Marine research institutes need to measure what the deep sea floor takes up and gives off, in place and undisturbed. They need a benthic chamber lander with a video launcher. The ship lowers both on its cable, finds clear mud by camera and lets the lander go. The launcher is then hauled up.

Two chambers enclose mud and water for two days. Their water is kept moving, measured and sampled. One chamber's oxygen is held near the outside level. The mud comes home with the water above it. On an acoustic command the lander rises unaided, and it must be found by day or night.

A small firm builds about four a year, each to order for one institute, which fits its own instruments and repairs the lander aboard with hand tools. The firm is a metal fabrication and machining shop. It can pay for jigs and simple formers but not for moulds, and it welds by hand.

| Need | Target or limit |
|---|---|
| Depth | 6000 m, 600 bar |
| Payload on the frame | 260 kg |
| Mass in air, lander and launcher | at most 1,850 kg |
| Hoisting | 1.5 g |
| Size ready to hoist, to the top of the cable termination | at most 3.6 × 2.9 × 4.5 m |
| Ship's cable | coaxial, 18 mm, 600 V, carries video |
| Mud, shear strength | 1 to 5 kPa |
| Enclosed area, each chamber | at least 550 cm² |
| Depth into the mud | at least 130 mm |
| Quick water samples | at least 6 of 40 ml from each chamber and from outside |
| Slow water samples | at least 3 of 40 ml from each chamber |
| Time on the bottom | 48 h on its own 12 V supply |
| Net lift when coming home | at least 150 kg |
| Release | one failed release unit must not hold it down |

# The design

## Three load cases

- **Hoisting.** I budget 1360 kg for the lander and 200 kg for the launcher, 1560 kg in all. Thick pressure tubes and trim plates may bring this to about 1660 kg, so I size the lifting path for a lander of 1420 kg: 1420 × 9.81 × 1.5 = 20.9 kN.
- **Pressing in.** A 300/288 mm tube, 150 mm deep in 5 kPa mud, meets 0.277 m² × 2.5 kPa of wall friction and 0.0055 m² × 45 kPa at its edge: 0.94 kN.
- **Breaking out.** A closed chamber sticks with 0.081 m² × 45 kPa, plus 0.35 kN of friction and the core's weight: about 4.1 kN.

## What floats, and what it carries

| Choice | Alternative | Why it loses |
|---|---|---|
| 21 glass spheres, 25.4 kg of lift each | Syntactic foam, about 600 kg/m³ | The same 533 kg of lift takes 1.24 m³ and 740 kg, some 310 kg more than spheres and shells. 1560 + 310 exceeds 1,850 kg |
| Titanium lander frame, about 170 kg | Stainless steel | The same sections weigh about 130 kg more in water, out of some 190 kg of lift |
| Three legs | Four | Four rock on uneven ground |
| Chambers driven one by one | Chambers fixed to the frame | Two need 1.9 kN, nearly all of the 2.1 kN on the feet |
| Camera and cable link on the launcher | On the lander | A live cable would have to part at the bottom |

The floats sit high and the steel weights low, which keeps the lander upright. Twelve floats form a ring, six stand above it and three hang inside. The launcher is stainless steel, since the cable carries it all the way.

The launcher's boom slopes down at 39°. A level boom of that length would make the whole 3.62 m long. Cones on the legs catch the launcher's shoes from 18 mm aside.

## Standing on mud

Each foot should carry about 700 N in water, an estimate to be weighed. On a 480 × 800 mm mud plate that is 1.8 kPa, against about 5 kPa that the softest mud bears. The battery's leg gets a lighter weight to even out the feet.

By its position, a chamber puts 46% of its push on the nearest foot, which lifts at 700/0.46 = 1.5 kN. The controller therefore has to stop the feed at 1.2 kN; the model so far sets only the 5 kN cut-off. Both chambers together would take 2 × 0.404 × 0.94 = 0.76 kN off the rear foot and lift it, so only one screw moves at a time. Left locked, the first screw would keep its push, which would have to fade by about a sixth, as the mud yields, before the second chamber is fully in. The controller therefore has to back that screw off until its push is gone.

## Driving and closing a chamber

Each carriage runs on two 25 mm rods and travels 350 mm on a Tr20 × 4 screw. The gear motor gives 13 N m. With an estimated 1.6 N m lost in the seal and 30% screw efficiency, the pull is 11.4 × 2π × 0.3/0.004 = 5.4 kN. The cut-off is 5 kN. The acetal nut then sees 4 MPa on its threads, and the 5 mm cross pin about 140 MPa. The thread locks itself, so there is no brake.

The sea pushes the 12 mm shaft inward with 60 MPa × 113 mm² = 6.8 kN. The shutter adds 3 kN, while near the surface the feed can pull 5 kN the other way. Two taper roller bearings, one on each side of a collar, take both directions.

A round mouth lies on a sphere, so a spherical scoop can close it by swinging about one axis. A flat slide would need its own length of free mud beside the tube. The scoop clears the mouth by 1.5 mm: it holds mud but does not seal. Friction on its two faces takes about 0.183 m² × 2.5 kPa × 0.25 m = 114 N m. The screw's 3 kN gives 206 N m at the closed end. When open, the lip stays 6 mm above the mud at full feed.

## Water without leaking shafts

The stirrers make 17,000 turns in 48 h. Magnets turn them through a 7 mm titanium floor, so no seal wears. The other drives turn little and use sealed shafts.

Each sampler has eight spring-drawn syringes of 28 mm bore and 81 mm stroke, 50 ml each. One camshaft trips them in turn. A motor for each syringe would mean 24 pressure-proof drives instead of three. The springs push with 18 N when cocked and about 7.6 N at the end.

For the slow samples, one peristaltic pump runs in bursts, and a selector valve opens one vial line at a time, four for each chamber. A membrane reservoir and a circulating pump supply oxygen to the second chamber.

## Letting go

With a release on each leg, one failure would leave up to 150 kg hanging in water, and only some 40 kg of lift. Instead, both acoustic units hold one strop, which carries a ring with three wires. Either hook drops the ring, and all three weights are let go. The levers bring each wire down to at most 0.8 kN, or 1.2 kN at 1.5 g. One falling lever also frees a pop-up recovery buoy.

## Pieces for four landers a year

| Family | Material | Process and what it asks |
|---|---|---|
| Float basket, legs, platform | Titanium grade 2 | Sawn, bent or laser cut, then TIG welded in jigs; cold sheet bends of at least 2.5 thicknesses; flood holes in every tube whose ends are shut |
| Launcher | Stainless 316 | Square tube, sawn and welded; sleeves keep bolts from crushing it |
| Float shells, 168 halves a year | HDPE | Vacuum formed on one tool, so both halves are alike; 6 mm sheet thins to about 3.7 |
| Pressure tubes, drive cans | Titanium grade 2 | Turned, with O-ring lands |
| Chamber tube; lid | Polycarbonate; acetal | Turned; the tube is bored true for the O-ring |
| Scoop dish; stirrup | Titanium grade 2 | Spun; laser cut and bent |
| Clamps, guide blocks, sliders | Acetal | Milled from plate |
| Weights | Steel S235 | Flame cut and painted |

Spheres, releases, gear motors, lead screws, syringes, sensors, lamps, cameras and connectors are bought.

## Leads, assembly and service

A 12 V, 60 Ah pack feeds two controllers. Rubber leads follow the frame, with slack loops to the carriages. Each controller drives its own chamber's feed and the other chamber's shutter, whose leads cross over along the stand beam. The launcher turns the ship's 600 V into 24 V, and no lead crosses to the lander.

The basket is welded first. Floats, releases and legs follow, then the equipped platform and braces, the weights, and last the launcher. Shims fill the gaps that welding leaves. Each chamber module is built on the bench and bolts in whole. With the carriage raised and the scoop shut, a lid lifts 65 mm and slides out backward, leaving the core standing.

## Check against the brief

The model that follows does not yet have the bigger battery asked for below. This holds up its release: without it the lander may stay down.

| Target | Verdict |
|---|---|
| 6000 m | Tube and can walls reach at most 199 MPa, against a yield of 275; spheres are rated 6700 m. End caps and shaft seals to be pressure tested |
| 260 kg payload | Met at 1.5 g if three cross beams share it: 82 MPa in each. One core's 5 kN pull gives 110 MPa in a cross beam and, at 0.98 kN m, about 170 in a side beam held at its ends, over the 160 MPa that the frame is sized for. This has to be worked out with ties and hanger for the feed's final pull, and the side beams made thicker if they are still over; then load tested |
| 1,850 kg | Met: 1560 kg budgeted, about 1660 estimated with the heavier tubes and trim plates; to be weighed |
| 1.5 g | Met by calculation, to be proof loaded: lifting pin 128 MPa, brace ends 84 MPa if the three braces take the whole lander; launcher hook loaded to 2130 of 2500 kg, swivel to 2490 of 3000 kg |
| Size | Met: 3.27 × 2.55 × 4.03 m |
| Ship's cable | Power unit takes 600 V, telemetry is for coaxial cable; the swivel has yet to be specified for 18 mm and 600 V |
| 1 to 5 kPa mud | Shutter strong enough by calculation: 206 N m against 114. The feed's 5 kN isn't shown to be: break-out may reach 4.7 kN, with the carriage's weight on top, so motor and screw must be sized again for both. In 5 kPa mud the rear foot stays down only if the first chamber's push fades, so the controller has to back the first screw off until that push is gone. The second chamber then takes 0.404 × 0.94 = 0.38 kN off the foot's 0.70 kN. To be tested |
| 550 cm², 130 mm | Met: 651 cm², 150 mm |
| Samples | Met in number and volume: 8 quick from each source, 4 slow from each chamber. Last part of the syringe stroke to be tested |
| Oxygen held in one chamber | Not shown: the outside probe reports to the first controller, but the second runs the oxygen pump. The lead between them must also carry the oxygen level; then to be tested |
| 48 h at 12 V | Missed at nameplate currents: 1.3 A × 48 h = 62 Ah, before the screws move. The stirrers run far below rated torque, so the real draw is to be tested. The pack must still grow past 62 Ah by what screws, pumps and cold take, which has to be worked out; its longer tube costs some lift |
| 150 kg lift | About 190 kg estimated; to be weighed in water |
| One failed release unit | Met: either hook drops the ring 88 mm, and the weights' eyes come off after 27; ring and strop remain shared |
| Found by day or night | Flag, radio beacon and flasher fitted; to be tested at sea |

The worst weakness is a feed that dies with its chamber shut in stiff mud. It holds with 4.1 kN, while the floats lift with 1.9 kN, so the lander would stay down. A weak link could lose a chamber, so the scoop is opened again instead, with each shutter wired to the other chamber's controller in case the feed's own has died. The price is that a controller that dies before the scoops are shut costs both cores, since its own feed stays down and the other chamber's scoop stays open. A lead between the controllers brings that one the feed's pulses, so that it knows when the feed has stopped. If the shutter is dead too, or the battery flat, the lander still stays down. Both faults remain open: each carriage needs a way to come free without the battery, and the institute has yet to say whether it would give up a chamber, or risk both cores, to save the lander. One arming plug alone leaves a live screw in each chamber, so both must be out before anyone reaches into either. The open tube holds with only about 0.94 kN once water gets in above its core, which has to be tested; the core is lost. The 6 mm under the open scoop also vanishes if the feet sink further than that. The feed must then end sooner: 20 mm less still gives 130 mm and allows 26 mm of sinking, which has to be worked out for the softest mud.

design.py (build123d, millimetres) builds the pieces and their assembly, and ends with product, the parts list, where each made piece names the folder of its shop programs. Part 1 of 6:

FILE: design.py
"""Benthic chamber lander for 6000 m, with 21 glass floats, under its video launcher."""

from collections import defaultdict
from contextlib import contextmanager
from dataclasses import dataclass, replace
from math import acos, asin, atan2, cos, degrees, hypot, pi, radians, sin, sqrt, tan

from build123d import *


# ---------------------------------------------------------------- sizes
T3, T5, T6, T8, T10, T13, T16, T19, T25, T51 = 3.04, 4.76, 6.35, 7.94, 9.53, 12.7, 15.88, 19.05, 25.4, 50.8  # stock sheet and plate
FLOOD_D = 8  # most tubes flood through holes of this size
CLEAR = {3: 3.4, 4: 4.5, 5: 5.5, 6: 6.6, 8: 9, 10: 11, 12: 13}
PITCH = {3: 0.5, 4: 0.7, 5: 0.8, 6: 1, 8: 1.25, 10: 1.5, 12: 1.75}
HEX = {6: (10, 4, 5.2, 7), 8: (13, 5.3, 6.8, 9.2), 10: (16, 6.4, 8.4, 11.4), 12: (18, 7.5, 10.8, 14.4)}  # across flats, head, nut, lock nut
WASHER, WIDE_WASHER = {8: (8.4, 1.6)}, {6: (6.4, 18, 1.6), 8: (8.4, 24, 2), 12: (13, 37, 3)}  # bore, (outside,) thickness
SLEEVE_HOLE = {6: 10.2, 8: 12.2, 10: 14.29, 12: 16.27}  # for the sleeves that keep a bolt from crushing a square tube; their welds are dressed flush
PORT, WIDE_PORT = (11.11, 1.27), (15.88, 1.411)  # 7/16-20 and 5/8-18 UNF of the bulkhead connectors, to 8 and to 21 ways
STEM_D, STEM_PITCH = 24, 1.5  # M24 x 1.5 of sensors, glands and vials

# Floats: 17 inch glass spheres in smooth hard hats
SPHERE_D, SPHERE_BORE = 432, 404
SHELL_SHEET, SHELL_WALL, SHELL_DEPTH = 6, 3.7, 483
SHELL_FLATS, SHELL_DIAGONAL, SHELL_PCD, SHELL_PAIR, SHELL_HOLE = 512, 559, 495, 127, 11.1
CAP_D, CAP_DIMPLE_D, CAP_DIMPLE, CAP_FLOOD_PCD = 290, 130, 12, 200
SHELL_OPENING = 234  # radius that the frame leaves free round a shell
SHELL_BOLT = SHELL_PCD / 2 / sqrt(2)

# Float basket: a ring of twelve sides with a leg at every fourth corner
LEG_ANGLES, SECTOR_ANGLES, SIDE_ANGLE = (-30, 90, 210), (-90, 30, 150), 30
RING_APOTHEM, RAIL_D, RAIL_WALL, RAIL_BEND = 1012, 25, 2, 60
RING_WALL = 5  # the rings carry six floats from leg to leg, at 120 MPa
LOW_RAIL_Z, TIER = 1600, 540
TOP_RAIL_Z, BOW_Z, MAIN_TIER_Z = LOW_RAIL_Z + TIER, LOW_RAIL_Z + 2 * TIER, LOW_RAIL_Z + TIER / 2
RING_R = RING_APOTHEM / cos(radians(SIDE_ANGLE / 2))
HALF_SIDE = RING_APOTHEM * tan(radians(SIDE_ANGLE / 2))
GUSSET_HALF, GUSSET_TIP, GUSSET_RELIEF, GUSSET_BEND = 127, 12, 48, 8  # titanium grade 2 sheet bends cold at 2.5 thicknesses, ASTM B265
BASKET_LOW, BASKET_TOP = LOW_RAIL_Z - RAIL_D / 2 - T6, TOP_RAIL_Z + RAIL_D / 2 + T6  # outer faces of knee and hub plates
SPOKE, SPOKE_FROM, SPOKE_TO, KNEE_FROM = 40, 70, 1040, 900
INNER_FLOAT_R = 570  # three floats stand between the spokes
HUB_R, MAST_TOP, MAST_LUG_Z = 235, 2480, 1505
LIFT_PIN_D, LIFT_FORK, LIFT_Z = 28, 48, 2600

# Legs and weights; x runs outward from the lander's axis
LEG_R, LEG_D, LEG_TOP = 1120, 90, 2180
CONE_H, CONE_LAND, CONE_TIP = 32, 4, 58  # the cones on the legs catch the launcher's shoes from 18 aside
LEG_WALL, SPOKE_WALL, BEAM_WALL = 5, 3, 4  # for a crane's 1.5 g and for one core pulled with 5 kN, at 160 MPa
COLLAR_BOLT, LUG_REACH, LUG_R = 75, 80, 22
BRACE_Z, FORK_REACH, FORK_ROOT, FORK_GAP = (1065, 1535), 125, 64, 6.4  # a brace's line meets the axes of leg and mast at these heights
BRACE_RISE = (BRACE_Z[1] - BRACE_Z[0]) / LEG_R
BRACE_D, BRACE_WALL, BRACE_FLAT, BRACE_END = 32, 3, 50, 22
MUD_PLATE, MUD_PLATE_R, WEIGHT, WEIGHT_R, WEIGHT_PIN = (480, 800), 940, (400, 420), 990, 150
FOOT_Z = T6 + 2 * T51
# The lower layer of each weight is of bars, fewest under the battery's leg: each foot then stands on about 700 N, and none lifts before a chamber pushes with 1.5 kN
WEIGHT_BAR, WEIGHT_BARS = 105, dict(zip(LEG_ANGLES, ((-2, -1, 0, 1, 2), (-2, -1, 0, 1, 2), (-1.5, 1.5))))
HOOP_Z, HOOP_OUT, HOOP_HALF, STAY_Z, STAY_D = 300, 200, 280, 450, 20
HANDLE_D, HANDLE_TOP, HANDLE_LOW, HANDLE_OUT = 14, 880, 730, 190
ROD_R, ROD_D, ROD_THREAD, EYE_SLOT, EYE_RIM, EYE_TAPER = 1010, 12, 30, (12, 56), 10, 60
LEVER_R, LEVER_Z, LEVER_ARM, LEVER_LEAN, LEVER_SWING, LEVER_FORK = 978, 900, 82, 15, 65, 34
LEVER_W, LEVER_TIP, LEVER_BORE, HORN, HORN_RAKE = 18, 13, 18, 52, 15
CROSS_BAR_D, CROSS_BAR_Y, CROSS_BAR_HALF, BEAD_X = 16, -890, 800, (-170, 10, 160)

# Releases: a strop hangs from both hooks and runs through the ring that holds the three ballast wires, so either hook drops the weights
ASCENT, LAUNCHER_LIFT = 900, 900  # until the lander is clear of its weights, and the launcher of the lander
RELEASE_D, RELEASE_X, RELEASE_Y, RELEASE_BOLT, ACOUSTIC_L, RELEASE_PLATE = 130, 130, 85, 48, 584, (100, 200)
RELEASE_TOP, STROP_HOLE = 2450, 50  # so high that the strop pulls only 14 degrees off each release's axis, in the plane in which its hook swings
FAIRLEAD_Z, FAIRLEAD_THROAT, FAIRLEAD_ROUND, FAIRLEAD_D = 1300, 48, 10, 76
MAST_LOW = FAIRLEAD_Z + T10 / 2
RING_BORE, RING_BAR, RING_DROP, STROP_D, WIRE_D = 40, 12, 88, 8, 4
RING_Z = FAIRLEAD_Z + sqrt((RING_BORE / 2 + RING_BAR + FAIRLEAD_ROUND) ** 2 - (FAIRLEAD_THROAT / 2 + FAIRLEAD_ROUND) ** 2) + RING_DROP
HOOK_PIVOT, HOOK_W, HOOK_DEPTH, HOOK_REACH, HOOK_KEEPER, HOOK_SWING = (30, -25), 16, 60, 46, 14, 90
RECOVERY_ANGLE, RECOVERY_Z = -140, 2410
CANISTER_D, CANISTER_H, CANISTER_Y, CANISTER_BOLT = 220, 500, -200, 60

# Platform
BEAM, PLATFORM_TOP, PLATFORM_X, PLATFORM_FRONT, PLATFORM_REAR = 40, 420, 630, -700, 850
STAND_BEAM_Y, FRONT_BEAM_Y, REAR_BEAM_Y = -330, -130, 400
TIE_Z, TIE_LAP, TIE_END = PLATFORM_TOP - 2 * BEAM, 40, 20
STRAP_LENGTH, STRAP_W, STRAP_BOLT, STRAP_SCREW = 480, 40, 225, 100

# Chamber modules; x and y from the chamber's axis
MODULE_X, MODULE_Y, RACK_X, RACK_Y, RACK_TOP, POST = 270, 100, 220, 200, 1260, 30
CHAMBER_D, CHAMBER_BORE, MOUTH_Z, CHAMBER_H, FEED_STROKE = 300, 288, 200, 330, 350
SEAL_BORE, ENTRY_BORE = 291, 293  # bored true for the O-ring, and wider where it passes the screw holes
LID_T, LID_SPIGOT, LID_SCREW, LID_BAR = 20, 30, (120, 55), (30, 16)
LID_TOP = MOUTH_Z + CHAMBER_H + LID_T
LID_PORTS = {"Oxygen optode": (-50, -92), "Conductivity sensor": (50, -92), "Vent valve": (0, -105), "left gland": (-80, 0), "right gland": (80, 0), "inlet gland": (0, 105)}
GUIDE_D, BLOCK_H, BLOCK_FOOT, BLOCK_SCREW = 25, 40, 24, 31
BLOCK_Z = (PLATFORM_TOP + BEAM + FEED_STROKE + BLOCK_H / 2, RACK_TOP - BEAM - BLOCK_H / 2)
CHEEK_X, DECK_Z = 151.8, 1210  # deck, feed screw and shut crosshead leave the lid and its stirrer 65 to rise, and an open way out at the back
SCREW_D, SCREW_LEAD, NUT_D, NUT_H, NUT_FLANGE, NUT_SCREW = 20, 4, 32, 45, 12, 26  # Tr20 x 4
FEED_PULL, SHUTTER_PUSH = 5000, 3000  # newtons at which the controller cuts off; a shut chamber breaks out of 5 kPa mud with 3.4 to 4.7 kN
PIVOT_Z, DISH_R, DISH_T, DISH_ANGLE, SCOOP_SWING = 400, 248.5, 1.9, 40, 120  # open, its lip stays above the mud over the whole feed
STIRRUP_ANGLE, STIRRUP_FLAT, STIRRUP_BEND, STIRRUP_W, CRANK_R = 38, 12, 12, 50, 115
SHUTTER_Y, CROSSHEAD_Z, CROSSHEAD = 120, 1050, (40, 25)
CRANK_Y, CRANK_Z = CRANK_R * cos(radians(SCOOP_SWING / 2)), CRANK_R * sin(radians(SCOOP_SWING / 2))
SHUTTER_STROKE = 2 * CRANK_Z
LINK_LENGTH = hypot(SHUTTER_Y - CRANK_Y, CROSSHEAD_Z - PIVOT_Z - CRANK_Z)
STIRRUP_X = (DISH_R + DISH_T - STIRRUP_BEND) * sin(radians(STIRRUP_ANGLE)) + STIRRUP_FLAT * cos(radians(STIRRUP_ANGLE)) + STIRRUP_BEND
BUSH_D, SPRING_WASHER_T, PIVOT_LANDS, LINK_LANDS = 14, 2, (6.5, 5.4), (2, 8.6)  # lengths of a bush's collar and journal
STIR_FLOOR, STIR_WALL, STIR_AXLE, MAGNET, PADDLE_MAGNET = -14, 7, 8, (22, 10), (30, 12, 8)

# Syringe sampler, 460 x 270; x along the row, y from the front, z from its back plate
SAMPLER_L, SAMPLER_W, SAMPLER_H, SAMPLER_BASE, SAMPLER_WALL, COVER_T = 460, 270, 158, 8, 15, 4
SAMPLER_Z, SAMPLER_INSIDE = 780, SAMPLER_L - 2 * SAMPLER_WALL
CHANNELS, CHANNEL_PITCH, SYRINGE_Z, SYRINGE_STROKE = 8, 54, 135, 81
CHANNEL_X = [(k - (CHANNELS - 1) / 2) * CHANNEL_PITCH for k in range(CHANNELS)]
BARREL_D, BARREL_BORE, BARREL_L, BARREL_FLANGE, PLUNGER_KNOB, KNOB_Y = 32, 28, 120, (46, 4), (34, 5), 52  # 50 ml Luer lock syringe
COMB_T, COMB_LOW, COMB_SCREW_Z, KNOB_X = 16, 103, 111, 108
COMB_Y = (0, COMB_T + BARREL_FLANGE[1] + 0.4)
SLIDER_W, SLIDER_LEG_Y, SLIDER_ARM_Z, SPRING_Z, SPRING_ROD_D, FRONT_RAIL = 30, 112, 102, 21, 6, (12, 26)
SLIDER_END = SAMPLER_W - SAMPLER_WALL - SYRINGE_STROKE
SPRING_OD, SPRING_WIRE, SPRING_COILS, SPRING_FREE = 9.5, 0.9, 70, 240
CAM_D, CAM_Y, CAM_Z, CAM_JOURNAL, CAM_FLAT, CAM_STEP, SEAR = 24, 96, 88.5, 12, 7.2, 30, 3.5
CAM_FLOAT, CAM_ROOM, HOME_PIN = 0.3, 4, (6, 65)  # one wall locates the shaft; at 600 bar and 2 C the other comes 2.5 nearer
MODULE, PINION_TEETH, WHEEL_TEETH, GEAR_X, GEAR_W, GEAR_HUB = 1.5, 26, 52, 100, 10, 9
SAMPLER_DRIVE_Y, SAMPLER_DRIVE_Z, BULKHEAD_X, BULKHEAD_T, BULKHEAD_SCREWS = 42, 66, 88, 10, (24, 66)
WALL_SCREW_Z, GRIP_SPAN, GRIP_AT = (45, 125), 120, (135, 125)

# Pump and vial rack on the front rail
SHELF_Y, SHELF_W, SHELF_FROM, SHELF_TO, SHELF_BOLTS = -640, 160, -300, 530, (-45, 250, 480)
SHELF_TOP = PLATFORM_TOP + T5
CABLE_TIES, CABLE_TIE, CABLE_TIE_TAIL, LEAD_D = (-310, -135, 95, 270, 405, 550), (7.6, 1.5), 55, 6  # they hold the outside probe's lead on the front rail
HOOD_X, HOOD_H, HOOD_R, HOOD_T, PANEL_T, PANEL_SCREW, HOOD_SCREW_Z = (-292, -108), 380, 25, 3, 12, 33, 190
RACK_END_X, VIAL_X, VIAL_PITCH, VIAL_DECK_H, VIAL_DECK_W, HEAD = 520, -58, 76, 285, 70, (50, 62)
PUMP_X, PUMP_Y, PUMP_W, PUMP_H, PUMP_T, PUMP_SCREW = -165, -12, 80, 123, 12, 32
BED_BORE, BED_WALL, BED_FACE, BACK_Y, BACK_T = 50, 5, -18, 30, 15
ROLLER_D, ROLLER_L, ROLLER_R, ROLLER_PIN, HOSE_PITCH = 12, 56, 17.7, 4, 6.5
ROTOR_LOW, ROTOR_CHEEK = PUMP_T + 1, 8
SELECTOR_X, SELECTOR_D, SELECTOR_H, SELECTOR_SCREW, SELECTOR_STEP = -247, 72, 100, 24, 40

# Pressure tubes, oxygen system and small instruments
CONTROLLER_X, CONTROLLER_LOW, CONTROLLER_CLAMP_Z = 470, 450, (510, 830)
BATTERY_R, BATTERY_LOW, BATTERY_CLAMP_Z = 1090, 420, (530, 975)
BOARD, BOARD_HOLE, BOARD_DROP, CHASSIS_Y, SPACER_H = (66, 230, 1.6), 3.2, 185, -14, 6
BOARD_SCREWS = [(x, y) for x in (-110, -37, 37, 110) for y in (-27, 27)]
BOARD_PLUGS = {"supply": (100, -12, 2), "motors": (58, 0, 12), "pulses": (-30, 15, 8), "arming": (100, 12, 2), "service": (-92, 22, 3), "sensors": (-62, 22, 8)}  # x, y, poles
PORT_PLUGS = {"supply": ("supply",), "motors": ("motors", "pulses"), "arming": ("arming", "service"), "sensors": ("sensors",)}
CONTROLLER_D, BATTERY_D = 132, 174
BATTERY_WAIST = 168  # the clamps lie in two grooves of this diameter, and the 54 kg hang on their shoulders
RESERVOIR_X, RESERVOIR_D, RESERVOIR_WALL, RESERVOIR_H, RESERVOIR_END = 445, 250, 5, 400, 15
OXYGEN_PUMP_X, OXYGEN_PUMP_BOLT = -380, 38
ARM_Z, LOGGER_Z, BEACON_Z = 1190, 1350, 2370

# Launcher
BOX, BOX_X, BOX_Y, BOX_LOW, BOX_TOP, SPINE_X, CROSS_RAIL_Y = 50, 630, 610, 2765, 3445, 110, -235
STRUT, STRUT_POST_R, STRUT_TOP_R, STRUT_OUTER_R, STRUT_INNER_R, OUTRIGGER_TIE_Z = 40, 805, 870, 1170, 1085, 2500
SHOE, SHOE_R, SHOE_POCKET, SHOE_SCREW, SHOE_SHIFT = (170, 130, 50), 1130, 38, (60, 48), 3
SHOE_TOP = LEG_TOP + CONE_H - SHOE_POCKET + SHOE[2]
BOOM_Z, BOOM_SLOPE, BOOM_L, BOOM_PROP_Z = 3180, 39, 1530, 2850
RUNGS = (60, 1345, BOOM_L - STRUT / 2)
SKID_L, SKID_W, SKID_NOSE, SKID_X = 50, 50, 18, 55  # two skids at the boom's tip end level with the shoes, and meet the deck first
CAMERA_AT, CAMERA_DROP, ALTIMETER_AT, TELEMETRY_Y = 1190, 100, (545, 760), (-495, -340)
WINDOW_DROP = 90  # from the middle of their clamp; the windows of camera and lamps stand 50 above shoes and skids
VANE_X, VANE_W, VANE_WING, VANE_ANGLE = 215, 165, 150, 45
HANG_PLATE, SWIVEL_Z, SWIVEL_PIN, SHIP_CABLE_TOP = (270, 210), 3510, 20, 4500
TRIM, TRIM_Z, TRIM_BOLT = (240, 350), 2960, 90  # two plates on the rear outrigger balance the boom, so that the launcher hangs level in water
DECK_EYE_Y = -80  # in air it hangs level from this second eye, by which it is set on the lander
FIN_Y, FIN_FROM, FIN_W, FIN_H, FIN_T, FIN_BOLTS = -300, 820, 260, 330, 10, (860, 920, 980)

UP, DOWN, RIGHT, LEFT, BACK, FRONT = (0, 0, 1), (0, 0, -1), (1, 0, 0), (-1, 0, 0), (0, 1, 0), (0, -1, 0)
ON_FACE = (Align.CENTER, Align.CENTER, Align.MIN)
UNDER_FACE = (Align.CENTER, Align.CENTER, Align.MAX)
SIDES = (-1, 1)

TITANIUM, STAINLESS, STEEL, ACETAL = "titanium grade 2", "stainless steel 316", "mild steel S235", "acetal (POM)"
BARE, BRIGHT, DARK, RUST = "#b9b4ad steel", "#d2cfcb steel", "#1d2224 paint", "#3a2c28 paint"
WHITE, GREY, BLACK, RED, BLUE = "white plastic", "#4b5560 plastic", "black plastic", "#d22a1e plastic", "#16305c plastic"


# ---------------------------------------------------------------- features that many pieces share
PIECES = {}


def made(name, material, finish, **more):
    """Enters a piece that the shop makes in the parts list."""
    def enter(function):
        PIECES[name] = {"folder": function.__name__.removeprefix("make_"), "material": material, "finish": finish, **more}
        return function
    return enter


def bought(name, sold_as, material, finish, grams, **more):
    """Enters a bought part in the parts list."""
    def enter(function):
        PIECES[name] = {"bought": sold_as, "material": material, "finish": finish, "grams": grams, **more}
        return function
    return enter


def thread(male, d, pitch, start, end):
    """A thread between two points, or between two heights on the z axis."""
    start, end = (list(p) if isinstance(p, tuple) else [0, 0, p] for p in (start, end))
    return {"male": male, "d": d, "pitch": pitch, "from": start, "to": end}


def polar(r, angle, z=0):
    return (r * cos(radians(angle)), r * sin(radians(angle)), z)


@dataclass(frozen=True)
class Bore:
    """A drilled hole. A tapped one is drawn at its major diameter; a blind one ends in the drill's point."""
    at: tuple
    along: tuple
    d: float
    depth: float
    pitch: float = 0
    blind: bool = False
    sink: float = 0
    reamed: bool = False

    @property
    def core(self):
        return round(self.d - self.pitch, 1) if self.pitch else self.d

    @property
    def drilled(self):
        return self.depth + 3 * self.pitch * self.blind


def tapped(at, along, d, depth, blind=True, pitch=None):
    return Bore(at, along, d, depth, pitch or PITCH[d], blind)


def drill(holes):
    """Cuts the holes into the piece that is being built."""
    for hole in holes:
        with Locations(Plane(hole.at, z_dir=hole.along)):
            Cylinder(hole.d / 2, hole.depth, align=ON_FACE, mode=Mode.SUBTRACT)
            if hole.sink:
                Cone(hole.sink / 2, 0, hole.sink / 2, align=ON_FACE, mode=Mode.SUBTRACT)
            if hole.blind:
                Cylinder(hole.core / 2, hole.drilled, align=ON_FACE, mode=Mode.SUBTRACT)
                with Locations((0, 0, hole.drilled)):
                    Cone(hole.core / 2, 0, 0.3 * hole.core, align=ON_FACE, mode=Mode.SUBTRACT)


@dataclass(frozen=True)
class Cut:
    """A length of stock along x: round, tube, box, rect or angle, with a mitre at each end."""
    kind: str
    size: float
    wall: float
    length: float
    mitres: tuple = (0, 0)
    holes: tuple = ()


def through(size, xs, d=FLOOD_D, across=DOWN):
    """Holes right through a length of stock."""
    return tuple(Bore((x, -across[1] * size / 2, -across[2] * size / 2), across, d, size) for x in xs)


def sleeved(size, xs, bolt, across=DOWN):
    """Holes for bolts through a square tube, each wide enough for its sleeve."""
    return through(size, xs, SLEEVE_HOLE[bolt], across)


def sleeve(bolt, length):
    return Cut("tube", bolt + 4, 1.5, length)


def spaced(length, count):
    return [length * (k + 0.5) / count for k in range(count)]


def sawn(cut):
    with BuildPart() as stock:
        with BuildSketch(Plane.YZ.offset(-cut.size)):
            if cut.kind == "box":
                RectangleRounded(cut.size, cut.size, 1.5 * cut.wall)
                RectangleRounded(cut.size - 2 * cut.wall, cut.size - 2 * cut.wall, 0.5 * cut.wall, mode=Mode.SUBTRACT)
            elif cut.kind == "angle":
                Rectangle(cut.size, cut.wall, align=Align.MIN)
                Rectangle(cut.wall, cut.size, align=Align.MIN)
            elif cut.kind == "rect":
                Rectangle(cut.size, cut.wall)
            else:
                Circle(cut.size / 2)
                if cut.kind == "tube":
                    Circle(cut.size / 2 - cut.wall, mode=Mode.SUBTRACT)
        extrude(amount=cut.length + 2 * cut.size)
        split(bisect_by=Plane((0, 0, 0), z_dir=polar(1, -cut.mitres[0])), keep=Keep.TOP)
        split(bisect_by=Plane((cut.length, 0, 0), z_dir=polar(1, -cut.mitres[1])), keep=Keep.BOTTOM)
        drill(cut.holes)
    return stock.part


@dataclass(frozen=True)
class Run:
    """Tube or rod bent to one radius through these corners."""
    d: float
    wall: float
    radius: float
    corners: tuple
    holes: tuple = ()


def bent(run):
    start, second = Vector(run.corners[0]), Vector(run.corners[1])
    with BuildPart() as tube:
        with BuildLine() as path:
            FilletPolyline(*run.corners, radius=run.radius)
        with BuildSketch(Plane(start, z_dir=second - start)):
            Circle(run.d / 2)
            if run.wall:
                Circle(run.d / 2 - run.wall, mode=Mode.SUBTRACT)
        sweep(path=path.wire())
        drill(run.holes)
    return tube.part


def allowance(angle, radius, t):
    """The length of flat sheet that a bend takes."""
    return radians(angle) * (radius + t * (0.38 if radius <= t else 0.43 if radius <= 3 * t else 0.5))


def folded(blank, t, bends):
    """Sheet folded up along lines parallel to y. bends: (x, angle, inner radius); what lies left of the first stays flat."""
    box, place, start = blank.bounding_box(), Location(), blank.bounding_box().min.X

    def strip(x0, x1):
        return blank & Face.make_rect(x1 - x0, 3 * box.size.Y, Plane(((x0 + x1) / 2, box.center().Y, 0)))

    with BuildPart() as sheet:
        for x, angle, radius in bends:
            half = allowance(angle, radius, t) / 2
            extrude(place * strip(start, x - half), amount=t, dir=Plane(place).z_dir)
            zone, hinge = strip(x - half, x + half).bounding_box(), Axis((x - half, 0, radius + t), FRONT)
            edge = Face.make_rect(zone.size.Y, t, Plane((x - half, zone.center().Y, t / 2), BACK, RIGHT))
            revolve(place * edge, hinge.located(place), angle)
            place, start = place * Pos(hinge.position) * Rot(0, -angle, 0) * Pos(-x - half, 0, -radius - t), x + half
        extrude(place * strip(start, box.max.X), amount=t, dir=Plane(place).z_dir)
    return sheet.part


@dataclass(frozen=True)
class Turned:
    """A turned piece. outside, inside: (diameter, z) with z rising; grooves: (root diameter, z0, z1), outside unless listed as recesses; sharp: corners that get no chamfer."""
    outside: tuple
    inside: tuple = ()
    grooves: tuple = ()
    recesses: tuple = ()
    threads: tuple = ()
    holes: tuple = ()
    edge: float = 0.5
    sharp: tuple = ()

    def outline(self):
        """Radius and z all round the section, each square outer corner with its lead-in chamfer."""
        inside = self.inside or ((0, self.outside[0][1]), (0, self.outside[-1][1]))
        ring, points = [Vector(d / 2, z) for d, z in (*self.outside, *inside[::-1])], []
        for before, corner, after in zip(ring[-1:] + ring, ring, ring[1:] + ring[:1]):
            come, go = corner - before, after - corner
            if corner.X and (2 * corner.X, corner.Y) not in self.sharp and come.normalized().cross(go.normalized()).Z > 0.99 and min(come.length, go.length) > 2 * self.edge - 0.01:
                points += [corner - come.normalized() * self.edge, corner + go.normalized() * self.edge]
            else:
                points.append(corner)
        return [(p.X, p.Y) for p in points]


def steps(start, *lands):
    """A stepped surface from z = start; each land is (diameter, z where it ends)."""
    points = []
    for d, end in lands:
        points, start = points + [(d, start), (d, end)], end
    return tuple(points)


def lathed(piece):
    with BuildPart() as turned:
        with BuildSketch(Plane.XZ):
            Polygon(*piece.outline(), align=None)
            for d, z0, z1 in piece.grooves:
                with Locations((d / 2, z0)):
                    Rectangle(d, z1 - z0, align=Align.MIN, mode=Mode.SUBTRACT)
            for d, z0, z1 in piece.recesses:
                with Locations((0, z0)):
                    Rectangle(d / 2, z1 - z0, align=Align.MIN, mode=Mode.SUBTRACT)
        revolve(axis=Axis.Z)
        drill(piece.holes)
    return turned.part


def stack(start, *lands):
    """Cylinders on one another, for the piece that is being built; each land is (diameter, z where it ends)."""
    for d, end in lands:
        with Locations((0, 0, min(start, end))):
            Cylinder(d / 2, abs(end - start), align=ON_FACE)
        start = end


def cut_holes(d, *places):
    """Round holes in the sketch that is being drawn."""
    with Locations(*places):
        Circle(d / 2, mode=Mode.SUBTRACT)


def cut_windows(w, h, *places, r=12):
    with Locations(*places):
        RectangleRounded(w, h, r, mode=Mode.SUBTRACT)


def outline(*points, r=0):
    """A polygon with rounded corners, in the sketch that is being drawn."""
    with BuildSketch() as shape:
        Polygon(*points, align=None)
        if r:
            fillet(shape.vertices(), r)
    face = shape.face()
    add(face if face.normal_at().Z > 0 else -face)


# ---------------------------------------------------------------- floats
def shell_section(off):
    """Half a section of the shell's mould, off millimetres out from its face."""
    r, top, cap = SPHERE_D / 2 + 0.5 + off, SHELL_DEPTH / 2 - SHELL_WALL + off, CAP_D / 2 - SHELL_WALL + off
    dimple, rim = CAP_DIMPLE_D / 2 - 0.4 * off, SHELL_DIAGONAL / 2 + 50
    crown, neck, root = (cap - 3, top), (cap + 3, sqrt(r**2 - (cap + 3) ** 2)), (sqrt(r**2 - off**2), off)
    floor, lip = (dimple - CAP_DIMPLE / 2, top - CAP_DIMPLE), (dimple + CAP_DIMPLE / 2, top)
    with BuildSketch(Plane.XZ) as section:
        with BuildLine():
            Polyline((0, top - CAP_DIMPLE), floor, lip, crown, neck)
            RadiusArc(neck, root, r)
            Polyline(root, (rim, off), (rim, -10), (0, -10), (0, top - CAP_DIMPLE))
        make_face()
        for corner, radius in ((floor, 14 - off), (lip, 12 + off), (crown, 14 + off), (neck, 16 - off), (root, 10 - off)):
            fillet(section.vertices().sort_by_distance((*corner, 0))[0], radius)
    return section.sketch


def shell_flange():
    with BuildSketch() as flange:
        Rectangle(SHELL_FLATS, SHELL_FLATS)
        Rectangle(SHELL_DIAGONAL, SHELL_DIAGONAL, rotation=45, mode=Mode.INTERSECT)
        fillet(flange.vertices(), 20)
    return flange.sketch


SHELL_HOLES = [(Rot(0, 0, 45 + 90 * k) * Pos(SHELL_PCD / 2, side * SHELL_PAIR / 2)).position for k in range(4) for side in (-1, 0, 1)]
SHELL_FLOOD_HOLES = [Vector(polar(CAP_FLOOD_PCD / 2, 90 * k)) for k in range(4)]


@made("Orange shell", "HDPE", "#f4581c plastic")
@made("Red shell", "HDPE", "#ee1c22 plastic")
@made("Black shell", "HDPE", "#1b191c plastic")
def make_shell():
    with BuildPart() as shell:
        revolve(shell_section(SHELL_WALL), Axis.Z)
        revolve(shell_section(0), Axis.Z, mode=Mode.SUBTRACT)
        extrude(shell_flange(), amount=SHELL_DEPTH, mode=Mode.INTERSECT)
        with BuildSketch():
            with Locations(SHELL_HOLES):
                Circle(SHELL_HOLE / 2)
            with Locations(SHELL_FLOOD_HOLES):
                Circle(FLOOD_D / 2)
        extrude(amount=SHELL_DEPTH, mode=Mode.SUBTRACT)
    return shell.part


@bought("Glass sphere", "glass flotation sphere 17 inch, 6700 m, 25.4 kg lift", "glass", "clear", 17700)
def make_glass_sphere():
    with BuildPart() as sphere:
        Sphere(SPHERE_D / 2)
        Sphere(SPHERE_BORE / 2, mode=Mode.SUBTRACT)
    return sphere.part


SHELL_BOLT_L, SHELL_WASHER = 30, (30, 2.5)


@bought("Shell bolt", "hexagon bolt M10 x 30 with captive large washer, ISO 10644, A4", STAINLESS, "steel", 41, threads=[thread(True, 10, PITCH[10], 0, SHELL_WASHER[1] - SHELL_BOLT_L)])
def make_shell_bolt():
    with BuildPart() as bolt:
        stack(SHELL_WASHER[1] - SHELL_BOLT_L, (10, 0), SHELL_WASHER)
        hexagon(*HEX[10][:2], z=SHELL_WASHER[1])
    return bolt.part


@bought("Shell nut", "lock nut M10 with captive large washer, A4", STAINLESS, "steel", 24, threads=[thread(False, 10, PITCH[10], 0, SHELL_WASHER[1] + HEX[10][3])])
def make_shell_nut():
    (across, _, height, top), washer = HEX[10], SHELL_WASHER[1]
    with BuildPart() as nut:
        stack(0, SHELL_WASHER, (0.92 * across, washer + top))
        hexagon(across, height, z=washer)
        Cylinder(5, washer + top, align=ON_FACE, mode=Mode.SUBTRACT)
    return nut.part


# ---------------------------------------------------------------- float basket, TIG welded
RING_RAIL = Run(RAIL_D, RING_WALL, RAIL_BEND, (polar(RING_APOTHEM, -SIDE_ANGLE / 2), *[polar(RING_R, SIDE_ANGLE * k) for k in range(4)], polar(RING_APOTHEM, 3.5 * SIDE_ANGLE)),
                tuple(Bore(polar(RING_APOTHEM + RAIL_D / 2, a), polar(-1, a), FLOOD_D - 2, RAIL_D) for a in (SIDE_ANGLE / 2, 2.5 * SIDE_ANGLE)))
BOW_POST = Vector(polar(RING_R, SIDE_ANGLE)) + Vector(polar(GUSSET_HALF + RAIL_D / 2, 90 + 1.5 * SIDE_ANGLE))
BOW_EARS, ALONG_RAIL = 5, Vector(polar(1, 90 + 1.5 * SIDE_ANGLE))  # each end is notched to sit on the ring rail
BOW_SADDLES = tuple(Bore((at.X, side * at.Y, 0), (ALONG_RAIL.X, side * ALONG_RAIL.Y, 0), RAIL_D, RAIL_D + 4) for at in [BOW_POST - ALONG_RAIL * (RAIL_D / 2 + 2)] for side in SIDES)
BOW = Run(RAIL_D, RAIL_WALL, RAIL_BEND, ((BOW_POST.X, -BOW_POST.Y, BOW_EARS), (BOW_POST.X, -BOW_POST.Y, TIER), *[polar(RING_R, SIDE_ANGLE * k, TIER) for k in (-1, 0, 1)],
                                         (BOW_POST.X, BOW_POST.Y, TIER), (BOW_POST.X, BOW_POST.Y, BOW_EARS)),
          (Bore(polar(RING_APOTHEM + RAIL_D / 2, SIDE_ANGLE / 2, TIER), polar(-1, SIDE_ANGLE / 2), FLOOD_D - 2, RAIL_D), *BOW_SADDLES))
GUSSET_BENDS = [(0, SIDE_ANGLE, GUSSET_BEND)]
GUSSET_SETBACK = (GUSSET_BEND + T3 / 2) * tan(radians(SIDE_ANGLE / 2)) - allowance(SIDE_ANGLE, GUSSET_BEND, T3) / 2  # from the bend line to the ring's corner
SPOKE_TUBE = Cut("box", SPOKE, SPOKE_WALL, SPOKE_TO - SPOKE_FROM)
MAST = Cut("tube", LEG_D, LEG_WALL, MAST_TOP - MAST_LOW, holes=through(LEG_D, [MAST_TOP - MAST_LOW - 40], 12))
RELEASE_PLATE_SCREWS, PULL_PIN_AT = [side * (RELEASE_PLATE[1] / 2 - 15) for side in SIDES], (25, CANISTER_Y - 35)
RELEASE_PLATE_HOLES = tuple(Bore((0, y, T10), DOWN, CLEAR[6], T10) for y in RELEASE_PLATE_SCREWS)
BRACKET_HOLES = tuple(tapped((side * RELEASE_X + x, RELEASE_Y, T13), DOWN, 6, T13, False) for side in SIDES for x in RELEASE_PLATE_SCREWS)
FAIRLEAD_R = FAIRLEAD_THROAT / 2 + FAIRLEAD_ROUND
FAIRLEAD = Turned(steps(-FAIRLEAD_ROUND, (FAIRLEAD_D, FAIRLEAD_ROUND)), steps(-FAIRLEAD_ROUND, (FAIRLEAD_THROAT, FAIRLEAD_ROUND)))
LIFT_HALF = LIFT_FORK / 2 + T13
LIFT_PIN = Turned(steps(-LIFT_HALF - 22, (12, -LIFT_HALF + 0.2), (LIFT_PIN_D, LIFT_HALF), (LIFT_PIN_D + 10, LIFT_HALF + 8)), grooves=((9.4, -LIFT_HALF - 2.95, -LIFT_HALF + 0.2),),
                  threads=(thread(True, 12, 1.75, -LIFT_HALF - 22, -LIFT_HALF - 2.95),))


@made("Ring rail", TITANIUM, BARE)
def make_ring_rail():
    return bent(RING_RAIL)


@made("Top bow", TITANIUM, BRIGHT)
def make_top_bow():
    return bent(BOW)


def gusset_blank():
    clear = TIER / 2 - RAIL_D / 2
    slope = HALF_SIDE + clear - SHELL_OPENING * sqrt(2) - GUSSET_SETBACK
    half = GUSSET_HALF - GUSSET_SETBACK
    with BuildSketch() as blank:
        edge = [(half - GUSSET_RELIEF, 0), (half, GUSSET_RELIEF), (half, slope - half), (GUSSET_TIP, slope - GUSSET_TIP)]
        outline(*edge, *[(-x, y) for x, y in edge[::-1]], r=3)
        cut_holes(CLEAR[10], *[(side * (HALF_SIDE - SHELL_BOLT - GUSSET_SETBACK), clear - SHELL_BOLT) for side in SIDES])
    return blank.sketch


@made("Float gusset", TITANIUM, BARE)
def make_float_gusset():
    return folded(gusset_blank(), T3, GUSSET_BENDS)


@made("Float strap", TITANIUM, BARE)
def make_float_strap():
    half, low, top = SHELL_BOLT + 30, SHELL_BOLT - 28, BASKET_TOP - MAIN_TIER_Z
    with BuildPart() as strap:
        with BuildSketch():
            outline((-half, low), (half, low), (half, top), (-half, top), r=3)
            cut_holes(2 * SHELL_OPENING, (0, 0))
            cut_holes(CLEAR[10], *[(side * SHELL_BOLT, SHELL_BOLT) for side in SIDES])
        extrude(amount=T3)
    return strap.part


@made("Knee plate", TITANIUM, BARE)
def make_knee_plate():
    half, out = COLLAR_BOLT + 25, LEG_R + 25
    with BuildPart() as knee:
        with BuildSketch():
            outline((KNEE_FROM, -SPOKE), (RING_APOTHEM - 20, -half), (out, -half), (out, half), (RING_APOTHEM - 20, half), (KNEE_FROM, SPOKE), r=12)
            with Locations((LEG_R + LEG_D / 2, 0)):
                SlotCenterToCenter(LEG_D, LEG_D + 10, mode=Mode.SUBTRACT)  # the leg comes in from outside
            cut_holes(CLEAR[12], *[(LEG_R, side * COLLAR_BOLT) for side in SIDES])
        extrude(amount=T6)
    return knee.part


@made("Spoke", TITANIUM, BARE)
def make_spoke():
    return sawn(SPOKE_TUBE)


@made("Mast", TITANIUM, BARE)
def make_mast():
    return sawn(MAST)


@made("Upper hub", TITANIUM, BARE)
def make_upper_hub():
    with BuildPart() as hub:
        with BuildSketch():
            Circle(HUB_R)
            cut_holes(LEG_D + 0.2, (0, 0))
            cut_holes(CANISTER_D + 30, (0, CANISTER_Y - 10))  # the pop-up buoy rises through here
            cut_holes(RELEASE_D + 4, *[(side * RELEASE_X, RELEASE_Y) for side in SIDES])  # the releases hang through these
        extrude(amount=T6)
    return hub.part


@made("Release bracket", TITANIUM, BARE)
def make_release_bracket():
    """Saddles the mast, and leaves the front free for the buoy and its shackle."""
    with BuildPart() as bracket:
        with BuildSketch() as plan:
            half = RELEASE_PLATE[1] / 2 + 5
            with Locations((0, RELEASE_Y)):
                RectangleRounded(2 * (RELEASE_X + half), 2 * half, half - 15)
            cut_holes(LEG_D + 0.2, (0, 0))
            fillet(plan.vertices().group_by(Axis.Y)[0].sort_by_distance((0, 0, 0))[:2], 3)
            cut_holes(RELEASE_D + 4, *[(side * RELEASE_X, RELEASE_Y) for side in SIDES])  # the releases lift out through these
        extrude(amount=T13)
        drill(BRACKET_HOLES)
    return bracket.part


@made("Release plate", TITANIUM, BARE)
def make_release_plate():
    with BuildPart() as plate:
        with BuildSketch():
            RectangleRounded(*RELEASE_PLATE, 35)
            cut_holes(66, (0, 0))
            cut_holes(CLEAR[12], *[(0, side * RELEASE_BOLT) for side in SIDES])
        extrude(amount=T10)
        drill(RELEASE_PLATE_HOLES)
    return plate.part


@made("Fairlead plate", TITANIUM, BARE)
def make_fairlead_plate():
    with BuildPart() as plate:
        with BuildSketch():
            SlotCenterPoint((0, RELEASE_Y / 2), (0, RELEASE_Y), LEG_D + 14)
            cut_holes(LEG_D - 30, (0, 0))
            cut_holes(FAIRLEAD_D + 0.2, (0, RELEASE_Y))
        extrude(amount=T10)
    return plate.part


@made("Fairlead", TITANIUM, BRIGHT)
def make_fairlead():
    """The three wires run up through it side by side, so that they pull the ring straight down."""
    with BuildPart() as fairlead:
        add(lathed(FAIRLEAD))
        with BuildSketch(Plane.XZ):
            Rectangle(FAIRLEAD_R, 2 * FAIRLEAD_ROUND, align=(Align.MIN, Align.CENTER))
            cut_holes(2 * FAIRLEAD_ROUND, (FAIRLEAD_R, 0))
        revolve(axis=Axis.Z, mode=Mode.SUBTRACT)
    return fairlead.part


@made("Lower hub", TITANIUM, BARE)
def make_lower_hub():
    with BuildPart() as hub:
        with BuildSketch():
            Circle(HUB_R)
            with Locations((0, CANISTER_Y)):
                Circle(CANISTER_D / 2 - 15)
            cut_holes(LEG_D + 0.2, (0, 0))
            cut_holes(STROP_HOLE, *[(side * STROP_HOLE, RELEASE_Y) for side in SIDES])
            cut_holes(CLEAR[8], *[(side * CANISTER_BOLT, CANISTER_Y) for side in SIDES])
            cut_holes(30, PULL_PIN_AT)
        extrude(amount=T6)
    return hub.part


@made("Tube cap", TITANIUM, BARE)
def make_tube_cap():
    with BuildPart() as cap:
        with BuildSketch():
            Circle(LEG_D / 2)
            cut_holes(12, (0, 0))  # lets the air out
        extrude(amount=T10)
    return cap.part


@made("Lifting lug", TITANIUM, BARE)
def make_lifting_lug():
    with BuildPart() as plate:
        with BuildSketch():
            Circle(26)
            Rectangle(LIFT_Z - MAST_TOP - T10, 52, align=(Align.MIN, Align.CENTER))
            cut_holes(LIFT_PIN_D + 0.5, (0, 0))
        extrude(amount=T13)
    return plate.part


@made("Lifting pin", TITANIUM, BRIGHT)
def make_lifting_pin():
    return lathed(LIFT_PIN)


def lug(reach, t=T6, hole=12.3):
    """A round-ended plate whose hole lies reach from the edge that is welded."""
    with BuildPart() as plate:
        with BuildSketch():
            Circle(LUG_R)
            Rectangle(reach, 2 * LUG_R, align=(Align.MIN, Align.CENTER))
            cut_holes(hole, (0, 0))
        extrude(amount=t)
    return plate.part


@made("Recovery lug", TITANIUM, BARE)
def make_recovery_lug():
    return lug(LUG_REACH - LEG_D / 2, T13, RECOVERY_SHACKLE.pin + 0.5)


@dataclass(frozen=True)
class Shackle:
    """Hangs from its pin, which lies along y; length: from the pin's axis to the inside of the bow."""
    kilograms: int
    pin: float
    jaw: float
    bar: float
    length: float

    @property
    def sold_as(self):
        return f"dee shackle with {self.pin} mm screw pin and locking wire, stainless, {self.kilograms} kg"

    @property
    def half(self):
        return self.jaw / 2 + self.bar

    @property
    def eye_threads(self):
        return [thread(False, self.pin, self.pin / 8, (0, -self.jaw / 2, 0), (0, -self.half, 0))]

    @property
    def pin_threads(self):
        return [thread(True, self.pin, self.pin / 8, -self.half, -self.jaw / 2)]


RECOVERY_SHACKLE, CABLE_SHACKLE = Shackle(2000, 16, 21, 13, 48), Shackle(3200, SWIVEL_PIN, 27, 16, 72)


def shackle_bow(s):
    r = (s.jaw + s.bar) / 2
    with BuildPart() as shackle:
        with BuildLine(Plane.YZ) as path:
            Line((r, 0), (r, s.jaw / 2 - s.length))
            CenterArc((0, s.jaw / 2 - s.length), r, 0, -180)
            Line((-r, s.jaw / 2 - s.length), (-r, 0))
        with BuildSketch(Plane((0, r, 0))):
            Circle(s.bar / 2 - 0.5)
        sweep(path=path.wire())
        with Locations(*[Plane((0, side * r, 0), z_dir=BACK) for side in SIDES]):
            Cylinder(s.pin, s.bar)
            Cylinder(s.pin / 2, s.bar, mode=Mode.SUBTRACT)
    return shackle.part


def screw_pin(d, half):
    with BuildPart() as pin:
        stack(-half, (d, half), (1.5 * d, half + d / 2))
    return pin.part


@bought("Shackle", RECOVERY_SHACKLE.sold_as, STAINLESS, "steel", 260, threads=RECOVERY_SHACKLE.eye_threads)
def make_shackle():
    return shackle_bow(RECOVERY_SHACKLE)


@bought("Shackle pin", RECOVERY_SHACKLE.sold_as, STAINLESS, "steel", 90, threads=RECOVERY_SHACKLE.pin_threads)
def make_shackle_pin():
    return screw_pin(RECOVERY_SHACKLE.pin, RECOVERY_SHACKLE.half)


@bought("Cable shackle", CABLE_SHACKLE.sold_as, STAINLESS, "steel", 480, threads=CABLE_SHACKLE.eye_threads)
def make_cable_shackle():
    return shackle_bow(CABLE_SHACKLE)


@bought("Cable shackle pin", CABLE_SHACKLE.sold_as, STAINLESS, "steel", 200, threads=CABLE_SHACKLE.pin_threads)
def make_cable_shackle_pin():
    return screw_pin(CABLE_SHACKLE.pin, CABLE_SHACKLE.half)


@made("Hanger lug", TITANIUM, BARE)
def make_hanger_lug():
    return lug(LUG_REACH - LEG_D / 2)


@made("Brace lug", TITANIUM, BARE)
def make_brace_lug():
    """Two make a fork in line with the brace. At the crane's 1.5 g it pulls 14.5 kN, which is 18 MPa at their roots."""
    seat = FORK_REACH - sqrt((LEG_D / 2) ** 2 - (FORK_GAP / 2) ** 2)
    root = [(seat, seat * BRACE_RISE + side * FORK_ROOT / 2) for side in SIDES]
    flanks = [polar(LUG_R, degrees(atan2(y, x) + side * acos(LUG_R / hypot(x, y))))[:2] for side, (x, y) in zip(SIDES, root)]
    with BuildPart() as plate:
        with BuildSketch():
            Circle(LUG_R)
            outline(*root, *flanks[::-1])
            cut_holes(12.3, (0, 0))
        extrude(amount=T6)
    return plate.part


BRACE_BOLT_L, BRACE_BOLT_SHANK = 50, 20


@bought("Brace bolt", "hexagon bolt with plain shank ISO 4014 M12 x 50, A4-70", STAINLESS, "steel", 60, threads=[thread(True, 12, PITCH[12], -BRACE_BOLT_SHANK, -BRACE_BOLT_L)])
def make_brace_bolt():
    with BuildPart() as bolt:
        hexagon(*HEX[12][:2])
        stack(0, (12, -BRACE_BOLT_L))
    return bolt.part


LUG_SEAT = 30  # round the leg to where a lever's lug meets it
LEVER_REACH = LEG_R - LEVER_R - (LEG_D - (LEVER_FORK + T6) * sin(radians(LUG_SEAT))) / 2 / cos(radians(LUG_SEAT))
LUG_BEVEL = T6 / 2 * tan(radians(LUG_SEAT))


def lever_lug_blank():
    return lug(LEVER_REACH + LUG_BEVEL + 0.2)


@made("Lever lug", TITANIUM, BARE)
def make_lever_lug():
    """Its end is bevelled to lie on the leg."""
    with BuildPart() as plate:
        add(lever_lug_blank())
        split(bisect_by=Plane((LEVER_REACH, 0, T6 / 2), z_dir=(cos(radians(LUG_SEAT)), 0, sin(radians(LUG_SEAT)))), keep=Keep.BOTTOM)
    return plate.part


BRACE_ENDS = tuple((r, 0, BRACE_Z[1] - BRACE_RISE * r) for r in (LEG_R - FORK_REACH, FORK_REACH))
HANGER_ENDS = ((-STAND_BEAM_Y, 0, PLATFORM_TOP + LUG_REACH - LEG_D / 2), (LUG_REACH, 0, MAST_LUG_Z))
BRACE_L, HANGER_L = ((Vector(b) - Vector(a)).length + 2 * BRACE_END for a, b in (BRACE_ENDS, HANGER_ENDS))


def flattened_tube(length):
    """Tube along x with both ends pressed flat while hot, and drilled."""
    width, round_at = pi * (BRACE_D - BRACE_WALL) / 2 + BRACE_WALL, BRACE_FLAT + 1.2 * BRACE_D
    with BuildPart() as tube:
        for wall, mode, first in ((0, Mode.ADD, 0), (BRACE_WALL, Mode.SUBTRACT, 2)):
            rows = [(x, width - 2 * wall, 2 * (BRACE_WALL - wall) + 0.1 * bool(wall), 0.02) for x in (0, BRACE_FLAT)[bool(first):]]
            rows.append((round_at, BRACE_D - 2 * wall, BRACE_D - 2 * wall, BRACE_D / 2 - wall - 0.05))
            for x, w, h, r in rows + [(length - x, *size) for x, *size in rows[::-1]]:
                with BuildSketch(Plane.YZ.offset(x)):
                    RectangleRounded(w, h, r)
            loft(ruled=True, mode=mode)
        drill(through(BRACE_D, (BRACE_END, length - BRACE_END), CLEAR[12]) + through(BRACE_D, [length / 2]))
    return tube.part


@made("Brace", TITANIUM, BRIGHT)
def make_brace():
    return flattened_tube(BRACE_L)


@made("Platform hanger", TITANIUM, BARE)
def make_platform_hanger():
    return flattened_tube(HANGER_L)


# ---------------------------------------------------------------- legs, feet and weights
LEG_LOW = FOOT_Z + T10
LEG = Cut("tube", LEG_D, LEG_WALL, LEG_TOP - LEG_LOW, holes=through(LEG_D, [110], 12))
HOOP_END = LEG_D / 2 - 3  # as bent; both ends are then notched to sit on the leg
HOOP = Run(RAIL_D, RAIL_WALL, RAIL_BEND, ((0, -HOOP_END, 0), (0, -HOOP_HALF, 0), (HOOP_OUT, -HOOP_HALF, 0), (HOOP_OUT, HOOP_HALF, 0), (0, HOOP_HALF, 0), (0, HOOP_END, 0)),
           tuple(Bore((x, y, RAIL_D / 2), DOWN, FLOOD_D - 2, RAIL_D) for x, y in ((0, -LEG_D), (0, LEG_D), (HOOP_OUT, HOOP_HALF / 2))))
STAY_ENDS = ((LEG_R + HOOP_OUT, 0, HOOP_Z + RAIL_D / 2), (LEG_R + LEG_D / 2 - 1.5, 0, STAY_Z))  # as sawn; its upper end is then notched likewise
LEG_HANDLE = Run(HANDLE_D, 0, 2 * HANDLE_D, ((LEG_D / 2, 0, HANDLE_TOP), (HANDLE_OUT + 30, 0, HANDLE_TOP), (LEG_D / 2 + 3 * HANDLE_D, 0, HANDLE_LOW), (LEG_D / 2, 0, HANDLE_LOW)))
EYE_LOW = LEVER_Z - EYE_SLOT[1] - EYE_RIM - EYE_TAPER

WEIGHT_ROD = Cut("round", ROD_D, 0, EYE_LOW - FOOT_Z + ROD_THREAD)
WEIGHT_PIN_BAR = Cut("round", 20, 0, 45)
WEIGHT_HOLES = (tapped((ROD_R - WEIGHT_R, 0, T51), DOWN, ROD_D, ROD_THREAD + 4),)
CROSS_BAR = Cut("tube", CROSS_BAR_D, 2, 2 * CROSS_BAR_HALF)
BEAD = Turned(((22, -20), (28, -12), (28, 12), (22, 20)), steps(-20, (CROSS_BAR_D + 0.3, 20)))
LEG_CONE = Turned(((LEG_D, 0), (LEG_D, CONE_LAND), (CONE_TIP, CONE_H)), steps(0, (12, CONE_H)))  # its bore lets the air out
LEVER_HUB = Turned(steps(0.5 - LEVER_FORK / 2, (LEVER_BORE + 8, LEVER_FORK / 2 - 0.5)), steps(0.5 - LEVER_FORK / 2, (LEVER_BORE, LEVER_FORK / 2 - 0.5)))
LEVER_SLEEVE = Turned(steps(-LEVER_FORK / 2, (LEVER_BORE - 0.3, LEVER_FORK / 2)), steps(-LEVER_FORK / 2, (12.2, LEVER_FORK / 2)), edge=0.3)  # the bolt clamps this, and the hub turns free on it


def slope_of(a, b):
    return degrees(atan2(b[2] - a[2], b[0] - a[0]))


def strut(kind, size, wall, a, b, ends, floods=1):
    """Stock from a to b in the xz plane; each end is sawn "level", "upright" or "square"."""
    slope, length = slope_of(a, b), (Vector(b) - Vector(a)).length
    mitres = tuple({"level": slope % 180 - 90, "upright": (slope + 90) % 180 - 90, "square": 0}[end] for end in ends)
    return Cut(kind, size, wall, length, mitres, through(size, spaced(length, floods), FLOOD_D - 2 * (size < 30)))


STAY = strut("tube", STAY_D, 2, *STAY_ENDS, ("level", "upright"))


@made("Leg", TITANIUM, "#8f867e steel")
def make_leg():
    return sawn(LEG)


@made("Leg cone", TITANIUM, BARE)
def make_leg_cone():
    return lathed(LEG_CONE)


@made("Leg collar", TITANIUM, BARE)
def make_leg_collar():
    with BuildPart() as collar:
        with BuildSketch():
            RectangleRounded(LEG_D + 30, 2 * COLLAR_BOLT + 50, 40)
            cut_holes(LEG_D + 0.2, (0, 0))
            cut_holes(CLEAR[12], *[(0, side * COLLAR_BOLT) for side in SIDES])
        extrude(amount=T6)
    return collar.part


def shim(d, bolt, t):
    with BuildPart() as disc:
        with BuildSketch():
            Circle(d / 2)
            cut_holes(CLEAR[bolt], (0, 0))
        extrude(amount=t)
    return disc.part


@made("Collar shim", TITANIUM, BARE)
def make_collar_shim():
    """The collars stand this much further apart than the knee plates. Its thickness is chosen, from 3 to 10, to fill the gap that welding has left."""
    return shim(48, 12, T6)


@made("Foot", TITANIUM, BARE)
def make_foot():
    inner, outer, half = WEIGHT_R - WEIGHT[0] / 2, WEIGHT_R + WEIGHT[0] / 2, WEIGHT[1] / 2
    with BuildPart() as foot:
        with BuildSketch():
            outline((inner, -half), (outer, -half), (outer, half), (inner, half), r=15)
            with BuildSketch(mode=Mode.SUBTRACT):
                outline((inner + 25, 35 - half), (ROD_R + 52, -26), (ROD_R + 52, 26), (inner + 25, half - 35), r=10)
                for side in SIDES:
                    outline((inner + 110, side * (half - 25)), (LEG_R - 40, side * 75), (LEG_R - 40, side * (half - 25)), r=10)
            cut_holes(WEIGHT_PIN_BAR.size + 4, *[(LEG_R + 10, side * WEIGHT_PIN) for side in SIDES])
        extrude(amount=T10)
    return foot.part


RIB_ANGLE, RIB_L, RIB_H = 35, 300, 90


@made("Foot rib", TITANIUM, BARE)
def make_foot_rib():
    with BuildPart() as rib:
        with BuildSketch():
            outline((0, 0), (RIB_L, 0), (RIB_L, 15), (20, RIB_H), (0, RIB_H))
        extrude(amount=T6)
    return rib.part


@made("Guard hoop", TITANIUM, BRIGHT)
def make_guard_hoop():
    with BuildPart() as hoop:
        add(bent(HOOP))
        Cylinder(LEG_D / 2, 2 * RAIL_D, mode=Mode.SUBTRACT)
    return hoop.part


@made("Hoop stay", TITANIUM, BARE)
def make_hoop_stay():
    with BuildPart() as stay:
        add(sawn(STAY))
        with Locations(lying(*STAY_ENDS).inverse() * Pos(LEG_R, 0, STAY_Z)):
            Cylinder(LEG_D / 2, 3 * STAY_D, mode=Mode.SUBTRACT)
    return stay.part


@made("Leg handle", TITANIUM, BARE)
def make_leg_handle():
    return bent(LEG_HANDLE)


LEVER_EYE = polar(LEVER_ARM, 90 + LEVER_LEAN)
HORN_FLAT = ROD_R - LEVER_R + T10 / 2 + 0.5
CLEVIS_PIN, CLEVIS_GAP, CLEVIS_HALF, CLEVIS_THROAT, TURNBUCKLE_L = 8, 11, 12, 28, 190


@made("Ballast lever", TITANIUM, BARE)
def make_ballast_lever():
    """Its horn carries the weight's eye, and is raked up beyond it: the eye stays on until the wire has given 27."""
    with BuildPart() as lever:
        with BuildSketch():
            Circle(LUG_R)
            SlotCenterPoint((LEVER_EYE[0] / 2, LEVER_EYE[1] / 2), LEVER_EYE[:2], LEVER_W)
            with Locations(LEVER_EYE):
                Circle(LEVER_TIP)
            outline((0, 0), (0, -LUG_R), (HORN, -10), (HORN, (HORN - HORN_FLAT) * tan(radians(HORN_RAKE))), (HORN_FLAT, 0), r=2)
            cut_holes(LEVER_HUB.outside[0][0] + 0.2, (0, 0))
            cut_holes(CLEVIS_PIN + 0.4, LEVER_EYE)
        extrude(amount=T10)
    return lever.part


@made("Lever hub", TITANIUM, BARE)
def make_lever_hub():
    return lathed(LEVER_HUB)


@made("Lever sleeve", "phosphor bronze", "bronze")
def make_lever_sleeve():
    return lathed(LEVER_SLEEVE)


TURNBUCKLE = "turnbuckle M8, fork with screw pin to swage end for 4 mm wire, 60 mm of travel, with lock nuts, stainless"


@bought("Turnbuckle", TURNBUCKLE, STAINLESS, "steel", 150, threads=[thread(False, CLEVIS_PIN, PITCH[8], (0, -CLEVIS_GAP / 2, 0), (0, -CLEVIS_HALF, 0))])
def make_turnbuckle():
    """Its pin lies along y, and the wire leaves along z."""
    with BuildPart() as turnbuckle:
        with BuildSketch(Plane.XZ):
            SlotCenterPoint((0, CLEVIS_THROAT / 2), (0, 0), 2 * CLEVIS_PIN)
            cut_holes(CLEVIS_PIN, (0, 0))
        extrude(amount=CLEVIS_HALF, both=True)
        Box(4 * CLEVIS_PIN, CLEVIS_GAP, 2 * CLEVIS_THROAT, mode=Mode.SUBTRACT)
        stack(CLEVIS_THROAT + 2, (8, 52), (13, 58), (12, 140), (13, 146), (8, TURNBUCKLE_L))
    return turnbuckle.part


@bought("Turnbuckle pin", TURNBUCKLE, STAINLESS, "steel", 10, threads=[thread(True, CLEVIS_PIN, PITCH[8], -CLEVIS_HALF, -CLEVIS_GAP / 2)])
def make_turnbuckle_pin():
    return screw_pin(CLEVIS_PIN, CLEVIS_HALF)


@bought("Master ring", "welded round ring 12 x 40, stainless, 1000 kg", STAINLESS, "steel", 148)
def make_master_ring():
    with BuildPart() as link:
        Torus((RING_BORE + RING_BAR) / 2, RING_BAR / 2)
    return link.part


@made("Mud plate", STEEL, "#8a8172 paint")
def make_mud_plate():
    with BuildPart() as plate:
        with BuildSketch():
            RectangleRounded(*MUD_PLATE, 10)
        extrude(amount=T6)
    return plate.part


def weight_plate(width, holes=()):
    with BuildPart() as plate:
        with BuildSketch():
            RectangleRounded(WEIGHT[0], width, 10)
        extrude(amount=T51)
        drill(holes)
    return plate.part


@made("Lower weight", STEEL, RUST)
def make_lower_weight():
    return weight_plate(WEIGHT_BAR)


@made("Upper weight", STEEL, RUST, threads=[thread(False, ROD_D, PITCH[ROD_D], (ROD_R - WEIGHT_R, 0, T51), (ROD_R - WEIGHT_R, 0, T51 - ROD_THREAD - 4))])
def make_upper_weight():
    return weight_plate(WEIGHT[1], WEIGHT_HOLES)


@made("Weight pin", STEEL, RUST)
def make_weight_pin():
    return sawn(WEIGHT_PIN_BAR)


@made("Weight rod", STAINLESS, BARE, threads=[thread(True, ROD_D, PITCH[ROD_D], (0, 0, 0), (2 * ROD_THREAD, 0, 0))])
def make_weight_rod():
    return sawn(WEIGHT_ROD)


@made("Rod eye", STAINLESS, BARE)
def make_rod_eye():
    """Tapers into its rod, so that the rising foot finds no shoulder."""
    with BuildPart() as eye:
        with BuildSketch():
            edge = [(EYE_SLOT[0] / 2 + EYE_RIM, EYE_RIM), (EYE_SLOT[0] / 2 + EYE_RIM, -EYE_SLOT[1] - EYE_RIM), (ROD_D / 2 - 2, EYE_LOW - LEVER_Z)]
            outline(*edge, *[(-x, y) for x, y in edge[::-1]], r=1)
            RectangleRounded(*EYE_SLOT, 1, align=(Align.CENTER, Align.MAX), mode=Mode.SUBTRACT)
        extrude(amount=T10)
    return eye.part


@made("Cross bar", STEEL, DARK)
def make_cross_bar():
    return sawn(CROSS_BAR)


@made("Marker bead", "PVC", WHITE)
def make_marker_bead():
    return lathed(BEAD)


# ---------------------------------------------------------------- platform, TIG welded and painted
BEAM_HALF = PLATFORM_X - BEAM / 2
SILL_X = [side * MODULE_X + k * RACK_X for side in SIDES for k in SIDES]
REAR_SAMPLER_X = [side * (SAMPLER_L - SAMPLER_WALL) / 2 for side in SIDES]
RESERVOIR_STRAP_X = [RESERVOIR_X + side * STRAP_SCREW for side in SIDES]
REAR_STRAP_X = REAR_SAMPLER_X + RESERVOIR_STRAP_X


def beam_holes(xs, bolt):
    return sleeved(BEAM, [BEAM_HALF + x for x in xs], bolt)


SHELF_SLEEVES, SILL_SLEEVES, STRAP_SLEEVES = beam_holes(SHELF_BOLTS, 8), beam_holes(SILL_X, 8), beam_holes(REAR_STRAP_X, 6)
PUMP_SLEEVES = beam_holes([OXYGEN_PUMP_X + side * OXYGEN_PUMP_BOLT for side in SIDES], 6)
BEAM_FLOOD = through(BEAM, [BEAM_HALF])
